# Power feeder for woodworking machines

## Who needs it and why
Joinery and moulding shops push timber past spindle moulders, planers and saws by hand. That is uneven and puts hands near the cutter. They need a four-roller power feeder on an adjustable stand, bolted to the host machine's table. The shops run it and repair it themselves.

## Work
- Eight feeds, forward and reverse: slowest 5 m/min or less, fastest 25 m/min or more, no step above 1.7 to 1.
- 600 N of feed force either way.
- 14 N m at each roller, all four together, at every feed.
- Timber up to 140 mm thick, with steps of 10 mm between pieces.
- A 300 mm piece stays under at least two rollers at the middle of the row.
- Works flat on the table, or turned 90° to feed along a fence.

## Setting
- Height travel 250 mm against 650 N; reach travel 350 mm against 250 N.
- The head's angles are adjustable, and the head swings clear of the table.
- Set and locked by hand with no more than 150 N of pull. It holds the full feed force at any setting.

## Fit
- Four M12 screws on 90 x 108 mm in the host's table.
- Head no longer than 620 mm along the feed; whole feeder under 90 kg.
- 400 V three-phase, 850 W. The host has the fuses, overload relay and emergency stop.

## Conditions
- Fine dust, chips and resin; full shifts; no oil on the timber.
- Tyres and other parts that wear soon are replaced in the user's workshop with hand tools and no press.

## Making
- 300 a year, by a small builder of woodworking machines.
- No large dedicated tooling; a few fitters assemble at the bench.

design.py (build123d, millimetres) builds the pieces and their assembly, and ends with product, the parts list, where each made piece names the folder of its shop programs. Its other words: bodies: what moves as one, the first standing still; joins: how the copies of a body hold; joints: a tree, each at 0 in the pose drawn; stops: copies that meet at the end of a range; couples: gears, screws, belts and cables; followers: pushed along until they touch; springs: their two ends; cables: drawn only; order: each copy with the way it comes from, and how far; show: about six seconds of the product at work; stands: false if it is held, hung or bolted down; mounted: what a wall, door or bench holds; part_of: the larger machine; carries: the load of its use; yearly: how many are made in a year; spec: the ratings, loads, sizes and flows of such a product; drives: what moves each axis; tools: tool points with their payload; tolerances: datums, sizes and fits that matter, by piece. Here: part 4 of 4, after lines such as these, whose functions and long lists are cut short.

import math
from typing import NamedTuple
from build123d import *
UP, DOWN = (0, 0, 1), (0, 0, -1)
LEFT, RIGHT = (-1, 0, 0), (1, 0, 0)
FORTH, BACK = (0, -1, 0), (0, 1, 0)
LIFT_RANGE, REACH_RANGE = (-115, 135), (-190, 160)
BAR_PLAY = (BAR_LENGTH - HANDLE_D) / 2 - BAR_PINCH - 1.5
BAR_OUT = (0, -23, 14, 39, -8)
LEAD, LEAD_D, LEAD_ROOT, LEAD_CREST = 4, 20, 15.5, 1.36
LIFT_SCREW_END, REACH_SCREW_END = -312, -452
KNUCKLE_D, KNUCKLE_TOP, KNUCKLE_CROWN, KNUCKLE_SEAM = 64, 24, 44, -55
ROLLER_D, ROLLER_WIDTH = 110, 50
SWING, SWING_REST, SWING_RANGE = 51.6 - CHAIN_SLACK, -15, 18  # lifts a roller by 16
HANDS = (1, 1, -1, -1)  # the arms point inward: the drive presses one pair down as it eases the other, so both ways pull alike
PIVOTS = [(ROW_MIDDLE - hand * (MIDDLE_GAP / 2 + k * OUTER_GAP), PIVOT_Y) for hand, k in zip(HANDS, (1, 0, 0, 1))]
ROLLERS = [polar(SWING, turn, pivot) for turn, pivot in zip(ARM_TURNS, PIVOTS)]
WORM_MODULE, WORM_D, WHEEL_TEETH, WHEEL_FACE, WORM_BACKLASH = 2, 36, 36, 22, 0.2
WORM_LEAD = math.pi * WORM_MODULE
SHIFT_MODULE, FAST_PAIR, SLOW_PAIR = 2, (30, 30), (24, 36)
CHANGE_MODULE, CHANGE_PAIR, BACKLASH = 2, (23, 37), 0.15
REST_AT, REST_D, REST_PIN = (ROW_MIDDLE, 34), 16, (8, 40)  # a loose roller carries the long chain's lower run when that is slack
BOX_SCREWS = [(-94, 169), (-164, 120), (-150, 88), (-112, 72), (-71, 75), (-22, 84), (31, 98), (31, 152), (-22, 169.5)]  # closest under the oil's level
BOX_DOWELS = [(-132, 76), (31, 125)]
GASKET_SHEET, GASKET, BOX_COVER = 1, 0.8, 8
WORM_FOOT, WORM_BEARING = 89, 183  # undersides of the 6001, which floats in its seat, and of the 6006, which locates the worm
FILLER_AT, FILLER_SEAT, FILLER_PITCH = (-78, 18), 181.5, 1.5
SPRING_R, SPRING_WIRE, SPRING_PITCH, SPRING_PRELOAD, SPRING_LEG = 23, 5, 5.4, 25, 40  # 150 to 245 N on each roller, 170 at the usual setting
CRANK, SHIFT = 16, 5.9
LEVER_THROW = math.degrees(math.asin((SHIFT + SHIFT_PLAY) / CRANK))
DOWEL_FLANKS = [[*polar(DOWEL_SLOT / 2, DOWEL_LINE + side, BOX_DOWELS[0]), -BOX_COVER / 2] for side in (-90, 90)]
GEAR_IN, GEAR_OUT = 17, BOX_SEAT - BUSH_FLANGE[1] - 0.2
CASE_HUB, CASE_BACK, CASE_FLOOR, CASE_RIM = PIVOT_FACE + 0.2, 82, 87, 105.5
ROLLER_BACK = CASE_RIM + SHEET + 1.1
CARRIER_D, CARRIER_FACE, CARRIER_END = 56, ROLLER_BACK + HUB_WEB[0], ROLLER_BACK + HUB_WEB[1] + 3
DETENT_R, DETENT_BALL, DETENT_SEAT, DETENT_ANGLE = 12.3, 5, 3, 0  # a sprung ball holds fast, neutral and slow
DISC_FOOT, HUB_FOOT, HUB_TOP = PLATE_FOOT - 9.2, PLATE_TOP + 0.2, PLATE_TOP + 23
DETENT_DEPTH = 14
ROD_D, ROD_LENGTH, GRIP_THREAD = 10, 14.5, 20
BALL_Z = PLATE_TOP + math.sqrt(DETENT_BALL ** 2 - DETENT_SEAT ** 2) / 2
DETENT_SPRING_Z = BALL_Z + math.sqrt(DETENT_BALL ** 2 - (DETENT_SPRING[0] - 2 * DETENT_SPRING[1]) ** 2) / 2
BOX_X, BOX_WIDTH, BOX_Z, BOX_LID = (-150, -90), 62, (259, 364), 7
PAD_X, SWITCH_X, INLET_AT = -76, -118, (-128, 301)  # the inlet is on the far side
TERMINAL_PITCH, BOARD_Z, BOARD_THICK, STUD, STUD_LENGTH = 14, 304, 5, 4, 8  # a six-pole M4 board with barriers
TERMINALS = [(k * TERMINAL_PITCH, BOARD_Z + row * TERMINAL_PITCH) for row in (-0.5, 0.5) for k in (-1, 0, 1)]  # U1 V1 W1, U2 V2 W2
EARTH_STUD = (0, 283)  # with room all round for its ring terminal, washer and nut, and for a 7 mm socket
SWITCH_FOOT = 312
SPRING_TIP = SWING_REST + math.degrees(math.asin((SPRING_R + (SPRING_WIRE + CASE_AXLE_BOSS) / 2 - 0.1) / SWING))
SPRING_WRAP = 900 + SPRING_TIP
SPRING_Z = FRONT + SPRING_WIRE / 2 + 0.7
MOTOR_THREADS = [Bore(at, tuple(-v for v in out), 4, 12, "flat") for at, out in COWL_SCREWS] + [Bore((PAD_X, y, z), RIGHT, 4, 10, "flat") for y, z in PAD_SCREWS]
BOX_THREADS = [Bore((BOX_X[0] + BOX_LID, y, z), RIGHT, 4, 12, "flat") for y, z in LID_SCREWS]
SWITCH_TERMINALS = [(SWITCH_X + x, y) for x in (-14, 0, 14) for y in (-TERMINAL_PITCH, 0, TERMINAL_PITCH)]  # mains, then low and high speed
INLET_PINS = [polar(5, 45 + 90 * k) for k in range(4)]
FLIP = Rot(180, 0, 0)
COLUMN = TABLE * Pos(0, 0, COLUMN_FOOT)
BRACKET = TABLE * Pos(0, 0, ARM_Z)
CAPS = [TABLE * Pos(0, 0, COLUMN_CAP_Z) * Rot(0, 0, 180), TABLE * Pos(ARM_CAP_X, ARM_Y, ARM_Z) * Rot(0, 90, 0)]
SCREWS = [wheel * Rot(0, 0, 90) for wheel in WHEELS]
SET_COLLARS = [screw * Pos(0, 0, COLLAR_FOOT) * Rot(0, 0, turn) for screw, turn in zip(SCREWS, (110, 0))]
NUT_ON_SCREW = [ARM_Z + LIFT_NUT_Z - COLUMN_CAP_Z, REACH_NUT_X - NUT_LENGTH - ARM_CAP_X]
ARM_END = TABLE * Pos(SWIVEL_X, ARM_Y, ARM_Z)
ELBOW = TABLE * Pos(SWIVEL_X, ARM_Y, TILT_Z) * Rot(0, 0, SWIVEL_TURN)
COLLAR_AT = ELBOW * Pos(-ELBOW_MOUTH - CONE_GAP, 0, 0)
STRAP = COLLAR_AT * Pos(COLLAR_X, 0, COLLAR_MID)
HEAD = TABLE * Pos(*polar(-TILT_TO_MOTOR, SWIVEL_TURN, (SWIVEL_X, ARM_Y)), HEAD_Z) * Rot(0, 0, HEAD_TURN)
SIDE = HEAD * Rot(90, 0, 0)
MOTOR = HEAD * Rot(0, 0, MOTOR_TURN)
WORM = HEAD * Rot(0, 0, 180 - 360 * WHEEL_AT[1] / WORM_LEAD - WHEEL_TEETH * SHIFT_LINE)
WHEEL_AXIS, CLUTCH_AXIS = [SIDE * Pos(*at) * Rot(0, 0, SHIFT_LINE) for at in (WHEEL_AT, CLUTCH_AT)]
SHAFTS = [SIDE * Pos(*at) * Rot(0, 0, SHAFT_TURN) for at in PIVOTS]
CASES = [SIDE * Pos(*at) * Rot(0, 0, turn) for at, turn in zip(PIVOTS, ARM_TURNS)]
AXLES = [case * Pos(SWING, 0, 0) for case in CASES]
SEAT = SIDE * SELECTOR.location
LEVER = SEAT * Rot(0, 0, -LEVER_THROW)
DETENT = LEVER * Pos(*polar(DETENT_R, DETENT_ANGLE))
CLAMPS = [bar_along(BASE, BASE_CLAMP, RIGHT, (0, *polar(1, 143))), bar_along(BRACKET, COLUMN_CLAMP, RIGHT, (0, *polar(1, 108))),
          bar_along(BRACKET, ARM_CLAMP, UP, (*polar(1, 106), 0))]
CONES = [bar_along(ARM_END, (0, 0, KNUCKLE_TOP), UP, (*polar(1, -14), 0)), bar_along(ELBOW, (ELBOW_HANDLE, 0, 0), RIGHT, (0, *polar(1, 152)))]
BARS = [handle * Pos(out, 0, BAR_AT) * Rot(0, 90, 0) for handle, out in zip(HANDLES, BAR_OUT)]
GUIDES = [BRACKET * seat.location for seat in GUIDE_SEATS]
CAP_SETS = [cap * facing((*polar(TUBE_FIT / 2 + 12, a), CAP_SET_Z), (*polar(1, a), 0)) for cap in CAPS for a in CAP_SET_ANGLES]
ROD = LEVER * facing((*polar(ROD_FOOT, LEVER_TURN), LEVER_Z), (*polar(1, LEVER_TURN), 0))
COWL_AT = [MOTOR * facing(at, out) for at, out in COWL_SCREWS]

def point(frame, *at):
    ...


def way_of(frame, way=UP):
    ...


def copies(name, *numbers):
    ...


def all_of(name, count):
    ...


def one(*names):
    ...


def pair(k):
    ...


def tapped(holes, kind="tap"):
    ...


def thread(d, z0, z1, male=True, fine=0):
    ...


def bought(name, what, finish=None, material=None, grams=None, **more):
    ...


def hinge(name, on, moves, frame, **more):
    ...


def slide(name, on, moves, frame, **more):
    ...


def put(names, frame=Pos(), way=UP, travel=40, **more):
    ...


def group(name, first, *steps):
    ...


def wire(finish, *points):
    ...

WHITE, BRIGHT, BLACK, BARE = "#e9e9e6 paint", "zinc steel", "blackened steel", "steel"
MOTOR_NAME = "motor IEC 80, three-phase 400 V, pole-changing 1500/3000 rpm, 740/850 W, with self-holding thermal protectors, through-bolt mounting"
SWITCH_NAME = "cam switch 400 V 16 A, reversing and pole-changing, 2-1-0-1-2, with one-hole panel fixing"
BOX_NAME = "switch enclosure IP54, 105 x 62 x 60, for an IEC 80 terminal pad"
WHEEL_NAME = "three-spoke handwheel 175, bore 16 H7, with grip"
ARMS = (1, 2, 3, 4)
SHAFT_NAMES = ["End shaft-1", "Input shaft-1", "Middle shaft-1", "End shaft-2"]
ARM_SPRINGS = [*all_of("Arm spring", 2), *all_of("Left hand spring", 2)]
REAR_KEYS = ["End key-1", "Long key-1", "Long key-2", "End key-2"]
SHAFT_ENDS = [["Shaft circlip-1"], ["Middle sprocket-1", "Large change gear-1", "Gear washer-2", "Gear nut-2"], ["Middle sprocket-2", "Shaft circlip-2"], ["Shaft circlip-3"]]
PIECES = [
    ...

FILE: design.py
    *[bought(f"Worm bearing {part}", "ball bearing 6006-2RS, 30 x 55 x 13", BARE, "bearing steel 100Cr6", grams) for part, grams in (("inner", 40), ("outer", 76))],
    bought("Worm seal", "shaft seal DIN 3760 30 x 47 x 7, FKM", "black rubber", "rubber FKM"),
    bought("Shaft seal", "shaft seal DIN 3760 18 x 30 x 7, NBR", "black rubber", "rubber NBR"),
    bought("Neck O-ring", "ORING 55x2.5"),
    bought("Plate O-ring", "ORING 39.5x2"),
    bought("Selector O-ring", "ORING 12.5x2"),
    bought("Detent ball", f"BALL {DETENT_BALL}"),
    *[bought(name, f"roller chain ISO 606 06B-1, {links} links with connecting link", BLACK, BARE, round(3.9 * links))
      for name, links in (("Swing chain", 26), ("Outer chain", 42), ("Middle chain", 60))],
    bought("Grease nipple", "grease nipple DIN 71412 A M6", BRIGHT, BARE, threads=[thread(6, 0, -5.5)]),
    bought("Handwheel", WHEEL_NAME, "black plastic", "bakelite", 420),
    bought("Wheel grip", WHEEL_NAME, "black plastic", "bakelite", 60),
    bought("Lever grip", "tapered knob 18 x 35, M8", "black plastic", "bakelite", threads=[thread(8, 0, GRIP_THREAD, False)]),
    bought("Cover knob", "knurled thumb screw DIN 653 M8 x 16", BLACK, BARE, threads=[thread(8, 0, -16)]),
    bought("Filler plug", "oil filler plug M16 x 1.5, closed, with NBR sealing ring", "black plastic", "PA6-GF30", threads=[thread(16, 0, -12, fine=FILLER_PITCH)]),
    bought("Breather", "gearbox breather valve M10 x 1, opens at 0.2 bar, with sealing ring", "brass", "brass C360", threads=[thread(10, 0, -7, fine=1)]),
    bought("Rest screw", f"shoulder screw ISO 7379 {REST_PIN[0]} x {REST_PIN[1]}, M6", BLACK, BARE, threads=[thread(6, 0, -11)]),
    bought("Level plug", "screw plug DIN 908 M10 x 1 with sealing ring", BRIGHT, BARE, threads=[thread(10, 0, -7, fine=1)]),
    bought("Motor frame", MOTOR_NAME, "#9a9ca0 paint", "aluminium A380", 7000, threads=tapped(MOTOR_THREADS, "flat")),
    bought("Motor rotor", MOTOR_NAME, BARE, BARE, 2700),
    bought("Rating plate", MOTOR_NAME, "#55555a paint", "aluminium 5052-H32"),
    bought("Terminal board", MOTOR_NAME, "black plastic", "bakelite", 40),
    bought("Fan cowl", "fan cowl for IEC frame 80", "black paint", "steel DC01", 380),
    bought("Switch box", BOX_NAME, "#37363b plastic", "PA6-GF30 V0", threads=[*tapped(BOX_THREADS, "flat"), {
        "male": False, "d": 20, "pitch": 1.5, "from": [INLET_AT[0], BOX_WIDTH / 2, INLET_AT[1]], "to": [INLET_AT[0], BOX_WIDTH / 2 - 9, INLET_AT[1]]}]),
    bought("Box lid", "lid of the " + BOX_NAME, "#55524f plastic", "PA6-GF30 V0"),
    bought("Cam switch", SWITCH_NAME, "dark grey plastic", "PA6-GF30 V0", 180),
    bought("Switch knob", SWITCH_NAME, "#2c2c2e plastic", "PA6-GF30 V0"),
    bought("Switch plate", "front plate 48 x 48 of the cam switch, with its fixing nut", "#8c8c8e plastic", "PA6-GF30 V0",
           threads=[{"male": False, "d": 10, "pitch": 1, "from": [SWITCH_X, 0, BOX_Z[1]], "to": [SWITCH_X, 0, BOX_Z[1] + 4]}]),
    bought("Mains inlet", "mains inlet 400 V 16 A, 3 poles and leading earth, keyed, M20 x 1.5", "black plastic", "PA6-GF30 V0",
           threads=[{"male": True, "d": 20, "pitch": 1.5, "from": [0, 0, 0], "to": [0, 0, -10]}])]

BODIES = {
    "base": [*one("Base", "Clamp screw", "Base bearing", "Tommy bar"), *all_of("Foot bolt", 4)],
    "column": [*one("Column", "Tube cap", "Grease nipple"), *copies("Cap set screw", 1, 2)],
    "bracket": ["Cross bracket-1", *all_of("Guide key", 2), *all_of("Guide screw", 4), *all_of("Screw nut", 2),
                *all_of("Clamp washer", 2), *copies("Clamp screw", 2, 3), *copies("Tommy bar", 2, 3)],
    "arm": [*one("Arm", "Arm end", "Clamp bolt"), "Tube cap-2", "Grease nipple-2", *copies("Cap set screw", 3, 4)],
    **{f"{name.lower()} screw": [f"{name} screw-1", *copies("Thrust washer", *pair(k)),
                                 *[f"{n}-{k}" for n in ("Set collar", "Collar set screw", "Wave washer", "Handwheel", "Wheel pin", "Wheel grip")]] for k, name in ((1, "Lift"), (2, "Reach"))},
    "elbow": [*one("Elbow", "Cone screw", "Cone bearing", "Cone circlip"), "Thrust washer-5", "Tommy bar-4"],
    "collar": [*one("Motor collar", "Collar cap"), *all_of("Collar lever", 2), "Cone screw-2", "Cone bearing-2", "Cone circlip-2", "Thrust washer-6"],
    "tilt bar": ["Tommy bar-5"],
    "head": [*one("Housing", "Guard", "Rear cover", "Filler plug", "Speed plate", "Neck", "Neck O-ring", "Worm seal", "Motor frame", "Rating plate", "Fan cowl",
                  "Switch box", "Box lid", "Cam switch", "Switch plate", "Mains inlet", "Foot bearing outer", "Worm bearing outer", "Gearbox cover", "Gasket",
                  "Shaft seal", "Level plug", "Breather", "Terminal board", "Selector plate", "Plate O-ring", "Middle chain", "Chain rest", "Rest screw"),
             *ARM_SPRINGS,
             *[c for name, count in (("Guard screw", 3), ("Cover pillar", 2), ("Cover knob", 2), ("Neck screw", 4), ("Motor bolt", 4), ("Cowl screw", 4), ("Box screw", 4),
                                     ("Lid screw", 4), ("Gearbox bush", 4), ("Gearbox dowel", 2), ("Gearbox screw", len(BOX_SCREWS)), ("Plate screw", 3), ("Pivot tube", 4),
                                     ("Tube bush", 8), ("Pivot circlip", 4), ("Outer chain", 2), ("Spring pin", 4)) for c in all_of(name, count)]],
    "switch knob": one("Switch knob"),
    "worm": one("Worm shaft", "Worm", "Worm pin", "Motor rotor", "Foot bearing inner", "Worm bearing inner", "Worm circlip"),
    "wheel shaft": one("Wheel shaft", "Wheel key", "Worm wheel", "Fast pinion", "Slow pinion"),
    "fast gear": one("Fast gear"),
    "slow gear": one("Slow gear"),
    "clutch shaft": one("Clutch shaft", "Clutch key", "Small change gear", "Gear washer", "Gear nut"),
    "clutch": one("Dog clutch"),
    "lever": one("Selector shaft", "Selector O-ring", "Selector pin", "Lever hub", "Lever rod", "Lever grip", "Detent spring"),
    "detent": one("Detent ball"),
    **{f"shaft {k}": [SHAFT_NAMES[k - 1], REAR_KEYS[k - 1], *copies("Shim", k, k + 4), *SHAFT_ENDS[k - 1],
                      *[f"{n}-{k}" for n in ("Short key", "Sprocket", "Front circlip", "Outer sprocket")]] for k in ARMS},
    **{f"swing arm {k}": [*[f"{n}-{k}" for n in ("Swing case", "Case bush", "Case cover", "Swing chain", "Roller axle", "Axle washer", "Axle circlip")],
                          f"Grease nipple-{k + 2}", *copies("Case screw", *pair(k))] for k in ARMS},
    **{f"roller {k}": [*[f"{n}-{k}" for n in ("Roller carrier", "Roller sprocket", "Roller hub", "Tyre")],
                       *copies("Sprocket screw", *pair(k)), *copies("Roller screw", *pair(k))] for k in ARMS}}

JOINS = [
    *[[f"Screw nut-{k}", "Cross bracket-1", "press"] for k in (1, 2)],
    *[[f"Wheel pin-{k}", screw, "press"] for k, screw in enumerate(one("Lift screw", "Reach screw"), 1)],
    *[[f"Tommy bar-{k}", screw, "stake"] for k, screw in enumerate(all_of("Clamp screw", 3) + one("Cone screw"), 1)],
    ["Arm end-1", "Arm-1", "clamp"],
    ["Speed plate-1", "Housing-1", "glue"],
    ["Worm seal-1", "Neck-1", "press"],
    *[[c, "Worm shaft-1", "press"] for c in one("Foot bearing inner", "Worm bearing inner", "Worm pin")],
    *[[c, "Housing-1", "press"] for c in copies("Gearbox bush", 1, 2) + all_of("Gearbox dowel", 2) + all_of("Pivot tube", 4) + all_of("Spring pin", 4)],
    *[[c, "Gearbox cover-1", "press"] for c in ("Gearbox bush-3", "Gearbox bush-4", "Shaft seal-1")],
    ["Selector pin-1", "Selector shaft-1", "press"],
    *[[c, f"Pivot tube-{k}", "press"] for k in ARMS for c in copies("Tube bush", k, k + 4)],
    *[[f"{n}-{k}", f"Swing case-{k}", "press"] for k in ARMS for n in ("Case bush", "Roller axle")],
    *[[f"Tyre-{k}", f"Roller hub-{k}", "overmould"] for k in ARMS]]

# Cones and collar have no stops: they turn until the head meets the stand, which depends on the other settings
SWIVEL_RANGE, TILT_RANGE, TURN_RANGE = [-150, 90], [-90, 90], [-130, 130]
BAR_RANGE = [-BAR_PLAY - BAR_OUT[4], BAR_PLAY - BAR_OUT[4]]
JOINTS = [
    hinge("swing", "base", "column", COLUMN, holds_by=["Base-1", "Column-1"]),
    slide("lift", "column", "bracket", BRACKET, range=list(LIFT_RANGE), holds_by=["Cross bracket-1", "Column-1"]),
    # Both handwheels are held by their self-locking threads
    hinge("lift wheel", "column", "lift screw", SCREWS[0], range=[-360 / LEAD * v for v in LIFT_RANGE[::-1]], holds_by=["Thrust washer-1", "Tube cap-1"]),
    slide("reach", "bracket", "arm", CAPS[1], range=list(REACH_RANGE), holds_by=["Cross bracket-1", "Arm-1"]),
    hinge("reach wheel", "arm", "reach screw", SCREWS[1], range=[360 / LEAD * v for v in REACH_RANGE], holds_by=["Thrust washer-3", "Tube cap-2"]),
    hinge("swivel", "arm", "elbow", ARM_END * Pos(0, 0, KNUCKLE_SEAM), range=SWIVEL_RANGE, holds_by=["Arm end-1", "Elbow-1"]),
    hinge("tilt", "elbow", "collar", COLLAR_AT * Rot(0, 90, 0), range=TILT_RANGE, after={"tilt bar": -35, "swivel": -12}, holds_by=["Elbow-1", "Motor collar-1"]),
    slide("tilt bar", "collar", "tilt bar", BARS[4], range=BAR_RANGE, holds_by=["Tommy bar-5", "Cone screw-2"]),
    hinge("head turn", "collar", "head", STRAP, range=TURN_RANGE, holds_by=["Collar cap-1", "Neck-1"]),
    hinge("switch", "head", "switch knob", MOTOR * Pos(SWITCH_X, 0, BOX_Z[1]), range=[-90, 90], holds_by=["Cam switch-1", "Switch knob-1"]),
    hinge("motor", "head", "worm", HEAD * Pos(0, 0, WORM_BEARING)),
    hinge("worm wheel", "head", "wheel shaft", WHEEL_AXIS),
    hinge("fast gear", "head", "fast gear", CLUTCH_AXIS * Pos(0, 0, GEAR_IN)),
    hinge("slow gear", "head", "slow gear", CLUTCH_AXIS * Pos(0, 0, -GEAR_IN)),
    hinge("clutch shaft", "head", "clutch shaft", CLUTCH_AXIS),
    slide("clutch", "clutch shaft", "clutch", CLUTCH_AXIS, range=[-2 * SHIFT, 0]),
    hinge("shift", "head", "lever", LEVER, range=[0, 2 * LEVER_THROW], holds_by=["Detent ball-1", "Selector plate-1"]),
    slide("detent", "lever", "detent", DETENT * Pos(0, 0, BALL_Z), range=[0, 0.6]),
    *[hinge(f"shaft {k}", "head", f"shaft {k}", SHAFTS[k - 1]) for k in ARMS],
    *[hinge(f"suspension {k}", "head", f"swing arm {k}", CASES[k - 1] * Pos(0, 0, CASE_BACK) * {1: Pos(), -1: FLIP}[hand], range=[0, SWING_RANGE])
      for k, hand in zip(ARMS, HANDS)],
    *[hinge(f"roller {k}", f"swing arm {k}", f"roller {k}", AXLES[k - 1] * Pos(0, 0, CARRIER_FACE)) for k in ARMS]]

STOPS = [
    {"joint": "lift", "at": LIFT_RANGE[0], "between": ["Cross bracket-1", "Base-1"]},
    {"joint": "lift", "at": LIFT_RANGE[1], "between": ["Cross bracket-1", "Tube cap-1"]},
    *[{"joint": "reach", "at": at, "between": ["Arm-1", "Guide key-2"]} for at in REACH_RANGE],
    *[{"joint": "tilt bar", "at": at, "between": ["Tommy bar-5", "Cone screw-2"]} for at in BAR_RANGE],
    {"joint": "clutch", "at": 0, "between": ["Dog clutch-1", "Fast gear-1"]},
    {"joint": "clutch", "at": -2 * SHIFT, "between": ["Dog clutch-1", "Slow gear-1"]},
    *[{"joint": f"suspension {k}", "at": at, "between": [f"Roller axle-{k}", "Housing-1"]} for k in ARMS for at in (0, SWING_RANGE)]]

COUPLES = [
    {"follows": "lift", "drive": "lift wheel", "ratio": -LEAD / 360, "between": ["Screw nut-1", "Lift screw-1"]},
    {"follows": "reach", "drive": "reach wheel", "ratio": LEAD / 360, "between": ["Screw nut-2", "Reach screw-1"]},
    {"follows": "worm wheel", "drive": "motor", "ratio": -1 / WHEEL_TEETH, "between": ["Worm wheel-1", "Worm-1"]},
    {"follows": "fast gear", "drive": "worm wheel", "ratio": -FAST_PAIR[0] / FAST_PAIR[1], "between": ["Fast gear-1", "Fast pinion-1"]},
    {"follows": "slow gear", "drive": "worm wheel", "ratio": -SLOW_PAIR[0] / SLOW_PAIR[1], "between": ["Slow gear-1", "Slow pinion-1"]},
    {"follows": "clutch", "drive": "shift", "ratio": -SHIFT / LEVER_THROW, "between": ["Dog clutch-1", "Selector pin-1"]},
    {"follows": "clutch shaft", "drive": "fast gear", "ratio": 1, "between": ["Dog clutch-1", "Fast gear-1"]},
    {"follows": "shaft 2", "drive": "clutch shaft", "ratio": -CHANGE_PAIR[0] / CHANGE_PAIR[1], "between": ["Large change gear-1", "Small change gear-1"]},
    {"follows": "shaft 1", "drive": "shaft 2", "between": copies("Outer sprocket", 1, 2), "belt": "Outer chain-1"},
    {"follows": "shaft 3", "drive": "shaft 2", "between": ["Middle sprocket-2", "Middle sprocket-1"], "belt": "Middle chain-1"},
    {"follows": "shaft 4", "drive": "shaft 3", "between": copies("Outer sprocket", 4, 3), "belt": "Outer chain-2"},
    *[{"follows": f"roller {k}", "drive": f"shaft {k}", "between": [f"Roller sprocket-{k}", f"Sprocket-{k}"], "belt": f"Swing chain-{k}"} for k in ARMS]]

SPRINGS = [
    {"copy": "Detent spring-1", "from": ["lever", point(DETENT, 0, 0, HUB_FOOT + DETENT_DEPTH)], "to": ["detent", point(DETENT, 0, 0, DETENT_SPRING_Z)]},
    *[{"copy": spring, "from": ["head", point(SIDE * Pos(*at), hand * SPRING_LEG, SPRING_R, SPRING_Z)],
       "to": [f"swing arm {k}", point(SIDE * Pos(*at) * Rot(0, 0, hand * SPRING_TIP), hand * SPRING_LEG, -SPRING_R, SPRING_Z + SPRING_PITCH * SPRING_WRAP / 360)]}
      for k, spring, at, hand in zip(ARMS, ARM_SPRINGS, PIVOTS, HANDS)]]

# One supply: 400 V, three phases and earth, 2.3 A. Inlet L1 L2 L3 -> cam switch (16 A) -> U1 V1 W1 for 1500 rpm or U2 V2 W2
# for 3000 rpm, in either order; inlet PE -> the earth stud on the motor's frame. All cores are 1.5 mm2. There is no board,
# brake, encoder or sensor. A thermal protector opens each winding's star point; the 6 A fuses, the overload relay, the
# no-volt release and the emergency stop are the host machine's, and so is the lead that plugs into the inlet
INLET_ENDS = [(INLET_AT[0] + x, BOX_WIDTH / 2 - 13, INLET_AT[1] - y) for x, y in INLET_PINS]
CABLES = [
    *[wire(finish, (INLET_ENDS[pin], FORTH), ((*SWITCH_TERMINALS[k], SWITCH_FOOT - 3), UP))
      for k, (pin, finish) in enumerate(((1, "brown plastic"), (2, "black plastic"), (3, "grey plastic")))],
    *[wire("black plastic", ((*start, SWITCH_FOOT - 3), DOWN), ((PAD_X - BOARD_THICK - STUD_LENGTH, y, z), RIGHT)) for start, (y, z) in zip(SWITCH_TERMINALS[3:], TERMINALS)],
    wire("green plastic", (INLET_ENDS[0], FORTH), ((PAD_X - STUD_LENGTH, *EARTH_STUD), RIGHT))]


def wheel_steps(k, name):
    """A lead screw, its cap and its handwheel."""
    screw, cap = SCREWS[k - 1], CAPS[k - 1]
    end = (LIFT_SCREW_END, REACH_SCREW_END)[k - 1]
    return [put(f"{name} screw-1", screw, travel=NUT_ON_SCREW[k - 1] - end + 70, lead=LEAD, at=point(screw, 0, 0, 0)),
            put(f"Set collar-{k}", screw, travel=75), put(f"Collar set screw-{k}", SET_COLLARS[k - 1], RIGHT, 10),
            put(f"Wave washer-{k}", screw, travel=65), put(f"Thrust washer-{2 * k - 1}", screw, travel=65),
            put(f"Tube cap-{k}", cap, travel=65), *[put(f"Cap set screw-{n}", CAP_SETS[n - 1], travel=20) for n in pair(k)],
            put(f"Grease nipple-{k}", cap, RIGHT, 10), put(f"Thrust washer-{2 * k}", screw, travel=30),
            put([f"Handwheel-{k}", f"Wheel grip-{k}"], screw, travel=30), put(f"Wheel pin-{k}", screw, RIGHT, 55)]


def clamp_steps(k):
    under = ("Base bearing-1", *all_of("Clamp washer", 2))[k - 1]
    return [put(under, CLAMPS[k - 1], travel=30), put(f"Clamp screw-{k}", CLAMPS[k - 1], travel=75), put(f"Tommy bar-{k}", BARS[k - 1], travel=140)]


def cone_steps(k):
    """A cone screw is made captive before its cone goes in."""
    at = CONES[k - 1]
    return [put(f"Cone bearing-{k}", at, travel=15), put(f"Cone screw-{k}", at, travel=75), put(f"Thrust washer-{k + 4}", at, DOWN, 55),
            put(f"Cone circlip-{k}", at, DOWN, 55), put(f"Tommy bar-{k + 3}", BARS[k + 2], travel=140)]


def guide_steps(k):
    return [put(f"Guide key-{k}", GUIDES[k - 1], travel=25), put(copies("Guide screw", *pair(k)), GUIDES[k - 1], travel=20)]


def key_step(key, shaft, out):
    """A key goes in beside its shaft, and down into its seat."""
    return {"put": [key], "path": [way_of(shaft, (4, 0, 0)), way_of(shaft, (0, 0, out))]}


def swing_steps(k):
    """One swing arm, from its tube to its cover; the chain is closed on the bench, and goes in on both its sprockets."""
    shaft = SHAFTS[k - 1]
    return [group(f"tube {k}", f"Pivot tube-{k}", put(f"Tube bush-{k}", SIDE, travel=25), put(f"Tube bush-{k + 4}", SIDE, DOWN, 25)),
            group(f"case {k}", f"Swing case-{k}", put(f"Case bush-{k}", SIDE), put(f"Roller axle-{k}", SIDE), put(f"Grease nipple-{k + 2}", SIDE, travel=10)),
            group(f"carrier {k}", f"Roller carrier-{k}", put(f"Roller sprocket-{k}", SIDE, DOWN, 15), put(copies("Sprocket screw", *pair(k)), SIDE, DOWN, 20),
                  put(f"Sprocket-{k}", SIDE, DOWN, 20), {"put": [f"Swing chain-{k}"], "in_place": "opened"}),
            put(f"@tube {k}", SIDE, travel=160), put(ARM_SPRINGS[k - 1], SIDE, travel=30), put(f"@case {k}", SIDE), put(f"Pivot circlip-{k}", SIDE, travel=25),
            put(SHAFT_NAMES[k - 1], SIDE, travel=215), put(f"Shim-{k}", SIDE, travel=20), key_step(f"Short key-{k}", shaft, 25),
            put(f"@carrier {k}", SIDE, travel=70), put(f"Front circlip-{k}", SIDE, travel=10),
            put(f"Axle washer-{k}", SIDE, travel=20), put(f"Axle circlip-{k}", SIDE, travel=20),
            put(f"Case cover-{k}", SIDE, travel=55), put(copies("Case screw", *pair(k)), SIDE, travel=15),
            put(f"Shim-{k + 4}", SIDE, DOWN, 60), key_step(REAR_KEYS[k - 1], shaft, -60), put(f"Outer sprocket-{k}", SIDE, DOWN, 60)]


GEARBOX_STEPS = [
    put(copies("Gearbox bush", 1, 2), SIDE, DOWN, 110), put(all_of("Gearbox dowel", 2), SIDE, DOWN), put(all_of("Spring pin", 4), SIDE, travel=15),
    group("gears", "Wheel shaft-1", put("Wheel key-1", WHEEL_AXIS, RIGHT, 10), put("Worm wheel-1", SIDE, travel=70), put("Fast pinion-1", SIDE), put("Slow pinion-1", SIDE, DOWN),
          group("clutch", "Clutch shaft-1", put("Clutch key-1", CLUTCH_AXIS, RIGHT, 10), put("Dog clutch-1", SIDE, travel=65), put("Fast gear-1", SIDE), put("Slow gear-1", SIDE, DOWN, 90)),
          put("@clutch", CLUTCH_AXIS, RIGHT, 30)),
    put("@gears", SIDE, DOWN, 120), put("Gasket-1", SIDE, DOWN, 70),
    group("gearbox cover", "Gearbox cover-1", put(copies("Gearbox bush", 3, 4), SIDE, travel=20), put("Shaft seal-1", SIDE, DOWN, 10),
          put("Level plug-1", SIDE, DOWN, 10)),
    put("@gearbox cover", SIDE, DOWN, 70), put(all_of("Gearbox screw", len(BOX_SCREWS)), SIDE, DOWN), put("Breather-1", SIDE, DOWN, 10),
    group("selector", "Selector shaft-1", put("Selector pin-1", SEAT, DOWN, 15), put("Selector O-ring-1", SEAT, travel=30),
          group("selector plate", "Selector plate-1", put("Plate O-ring-1", SEAT, DOWN, 10)), put("@selector plate", SEAT),
          put("Detent ball-1", SEAT, travel=10), put("Detent spring-1", SEAT, travel=20), put("Lever hub-1", SEAT, travel=25), put("Lever rod-1", ROD, travel=26)),
    put("@selector", SEAT, travel=50), put(all_of("Plate screw", 3), SEAT, travel=20), put("Lever grip-1", ROD, travel=24),
    group("worm", "Worm shaft-1", put("Worm-1", HEAD, DOWN, 75), put("Worm pin-1", WORM, RIGHT, 30), put(one("Foot bearing inner", "Foot bearing outer"), HEAD, DOWN, 15),
          put(one("Worm bearing inner", "Worm bearing outer"), HEAD, travel=65), put("Worm circlip-1", HEAD, travel=50)),
    put("@worm", HEAD, travel=105, lead=WORM_LEAD, at=point(HEAD, 0, 0, 0)), put("Neck O-ring-1", HEAD, travel=60),
    group("neck", "Neck-1", put("Worm seal-1", HEAD, travel=45)),
    put("@neck", HEAD, travel=60), put(all_of("Neck screw", 4), HEAD, travel=80), put("Filler plug-1", HEAD, travel=15)]

MOTOR_STEPS = [
    put(one("Motor frame", "Motor rotor", "Rating plate", "Terminal board"), HEAD, travel=50), put(all_of("Motor bolt", 4), HEAD, travel=155),
    put("Fan cowl-1", HEAD, travel=70), *[put(f"Cowl screw-{k}", at, travel=12) for k, at in enumerate(COWL_AT, 1)],
    put("Switch box-1", MOTOR, LEFT), put(all_of("Box screw", 4), MOTOR, LEFT, 80),
    {"put": ["Cam switch-1"], "path": [way_of(MOTOR, (0, 0, -7)), way_of(MOTOR, (-60, 0, 0))]},
    put("Mains inlet-1", MOTOR, BACK, 20), put("Switch plate-1", MOTOR, travel=6), put("Switch knob-1", MOTOR, travel=25), put("Box lid-1", MOTOR, LEFT, 15), put(all_of("Lid screw", 4), MOTOR, LEFT, 20)]

ORDER = [
    {"put": ["Base-1"]}, put(all_of("Foot bolt", 4), travel=55), put("Column-1", travel=130), *clamp_steps(1),
    group("bracket", "Cross bracket-1", put("Screw nut-1", way=DOWN, travel=80), put("Screw nut-2", way=RIGHT, travel=50)),
    put("@bracket", travel=300), *guide_steps(1), *clamp_steps(2), *wheel_steps(1, "Lift"),
    put("Arm-1", way=RIGHT, travel=470), *guide_steps(2), *clamp_steps(3), *wheel_steps(2, "Reach"),
    put("Arm end-1", way=LEFT, travel=90), put("Clamp bolt-1", travel=65),
    *cone_steps(1), put("Elbow-1", way=DOWN), *cone_steps(2), put("Motor collar-1", ELBOW, LEFT),
    group("head", "Housing-1", *GEARBOX_STEPS, *[step for k in ARMS for step in swing_steps(k)],
          {"put": all_of("Outer chain", 2), "in_place": "opened"}, put(all_of("Middle sprocket", 2), SIDE, DOWN), {"put": ["Middle chain-1"], "in_place": "opened"},
          put("Chain rest-1", SIDE, DOWN, 45), put("Rest screw-1", SIDE, DOWN, 55),
          put(all_of("Shaft circlip", 3), SIDE, DOWN, 10), put("Small change gear-1", SIDE, DOWN), put("Large change gear-1", SIDE, DOWN),
          put(all_of("Gear washer", 2), SIDE, DOWN, 20), put(all_of("Gear nut", 2), SIDE, DOWN, 20),
          put(all_of("Cover pillar", 2), SIDE, DOWN, 20), put("Rear cover-1", SIDE, DOWN, 50), put(all_of("Cover knob", 2), SIDE, DOWN, 20),
          *[group(f"roller {k}", f"Roller hub-{k}", put(f"Tyre-{k}", SIDE, travel=55)) for k in ARMS],
          *[put(f"@roller {k}", SIDE, travel=55) for k in ARMS], put(all_of("Roller screw", 8), SIDE, travel=50),
          put("Guard-1", SIDE, travel=110), put(all_of("Guard screw", 3), HEAD, travel=20), put("Speed plate-1", SEAT, travel=10), *MOTOR_STEPS),
    put("@head", ELBOW, LEFT, 320), put("Collar cap-1", ELBOW, LEFT, 60), put(all_of("Collar lever", 2), ELBOW, LEFT, 60)]

product = {
    "name": "Four-roller stock power feeder",
    "yearly": 300,
    "pieces": {name: piece for entry in PIECES for name, piece in entry.items()},
    "bodies": BODIES,
    "joins": JOINS,
    "joints": JOINTS,
    "stops": STOPS,
    "couples": COUPLES,
    "followers": [{"joint": "detent", "between": ["Detent ball-1", "Selector plate-1"], "toward": -1}],
    "springs": SPRINGS,
    "cables": CABLES,
    "drives": [{"joint": "motor", "by": ["Motor frame-1", "Motor rotor-1"], "rated": 4.7, "peak": 10, "speed": 9000}],
    "tools": [{"on": "Tyre-2", "at": point(SIDE, ROLLERS[1][0], 0, ROLLER_BACK + ROLLER_WIDTH / 2), "payload_kg": 0}],  # the table carries the stock
    "carries": [{"on": all_of("Tyre", 4), "newtons": 860, "way": list(UP)}],  # 680 at the usual setting; this much as the tyres slip, at 690 N of feed either way
    "tolerances": {"Gearbox cover": {"datums": [[0, 100, 0], [*BOX_DOWELS[1], -BOX_COVER / 2], DOWEL_FLANKS[0]],  # joint face, dowel hole, slot
                                     "features": [{"at": at, "place": 0.02} for at in DOWEL_FLANKS]}},
    "order": ORDER,
    "show": [{"move": {"lift wheel": -3600, "swing": 25}, "seconds": 1.2},
             {"move": {"reach wheel": -5400, "swivel": -35, "head turn": 30, "tilt": 20}, "seconds": 1.3},
             {"move": {"lift wheel": 0, "swing": 0, "tilt": 0}, "seconds": 1.2},
             {"move": {"switch": 45, **{f"suspension {k}": 10 for k in ARMS}}, "seconds": 0.5},
             {"move": {"motor": 27000}, "seconds": 3, "steady": True}],
    "stands": False,
    "mounted": ["Base-1", *all_of("Foot bolt", 4)],
    "part_of": "spindle moulder",
    "spec": {"grams": 77800, "volts": 400, "watts": 850,
             "work": [{"drive": "lift wheel", "by": "hand", "out": "lift", "travel": 250, "newtons": 650},
                      {"drive": "reach wheel", "by": "hand", "out": "reach", "travel": 350, "newtons": 250}],
             "loads": [*[{"joint": f"roller {k}", "newton_metres": 14} for k in ARMS],
                       {"on": "Tyre-2", "newtons": 600, "way": way_of(HEAD, LEFT), "at": point(SIDE, ROLLERS[1][0], 0, ROLLER_BACK + ROLLER_WIDTH / 2)}]}}
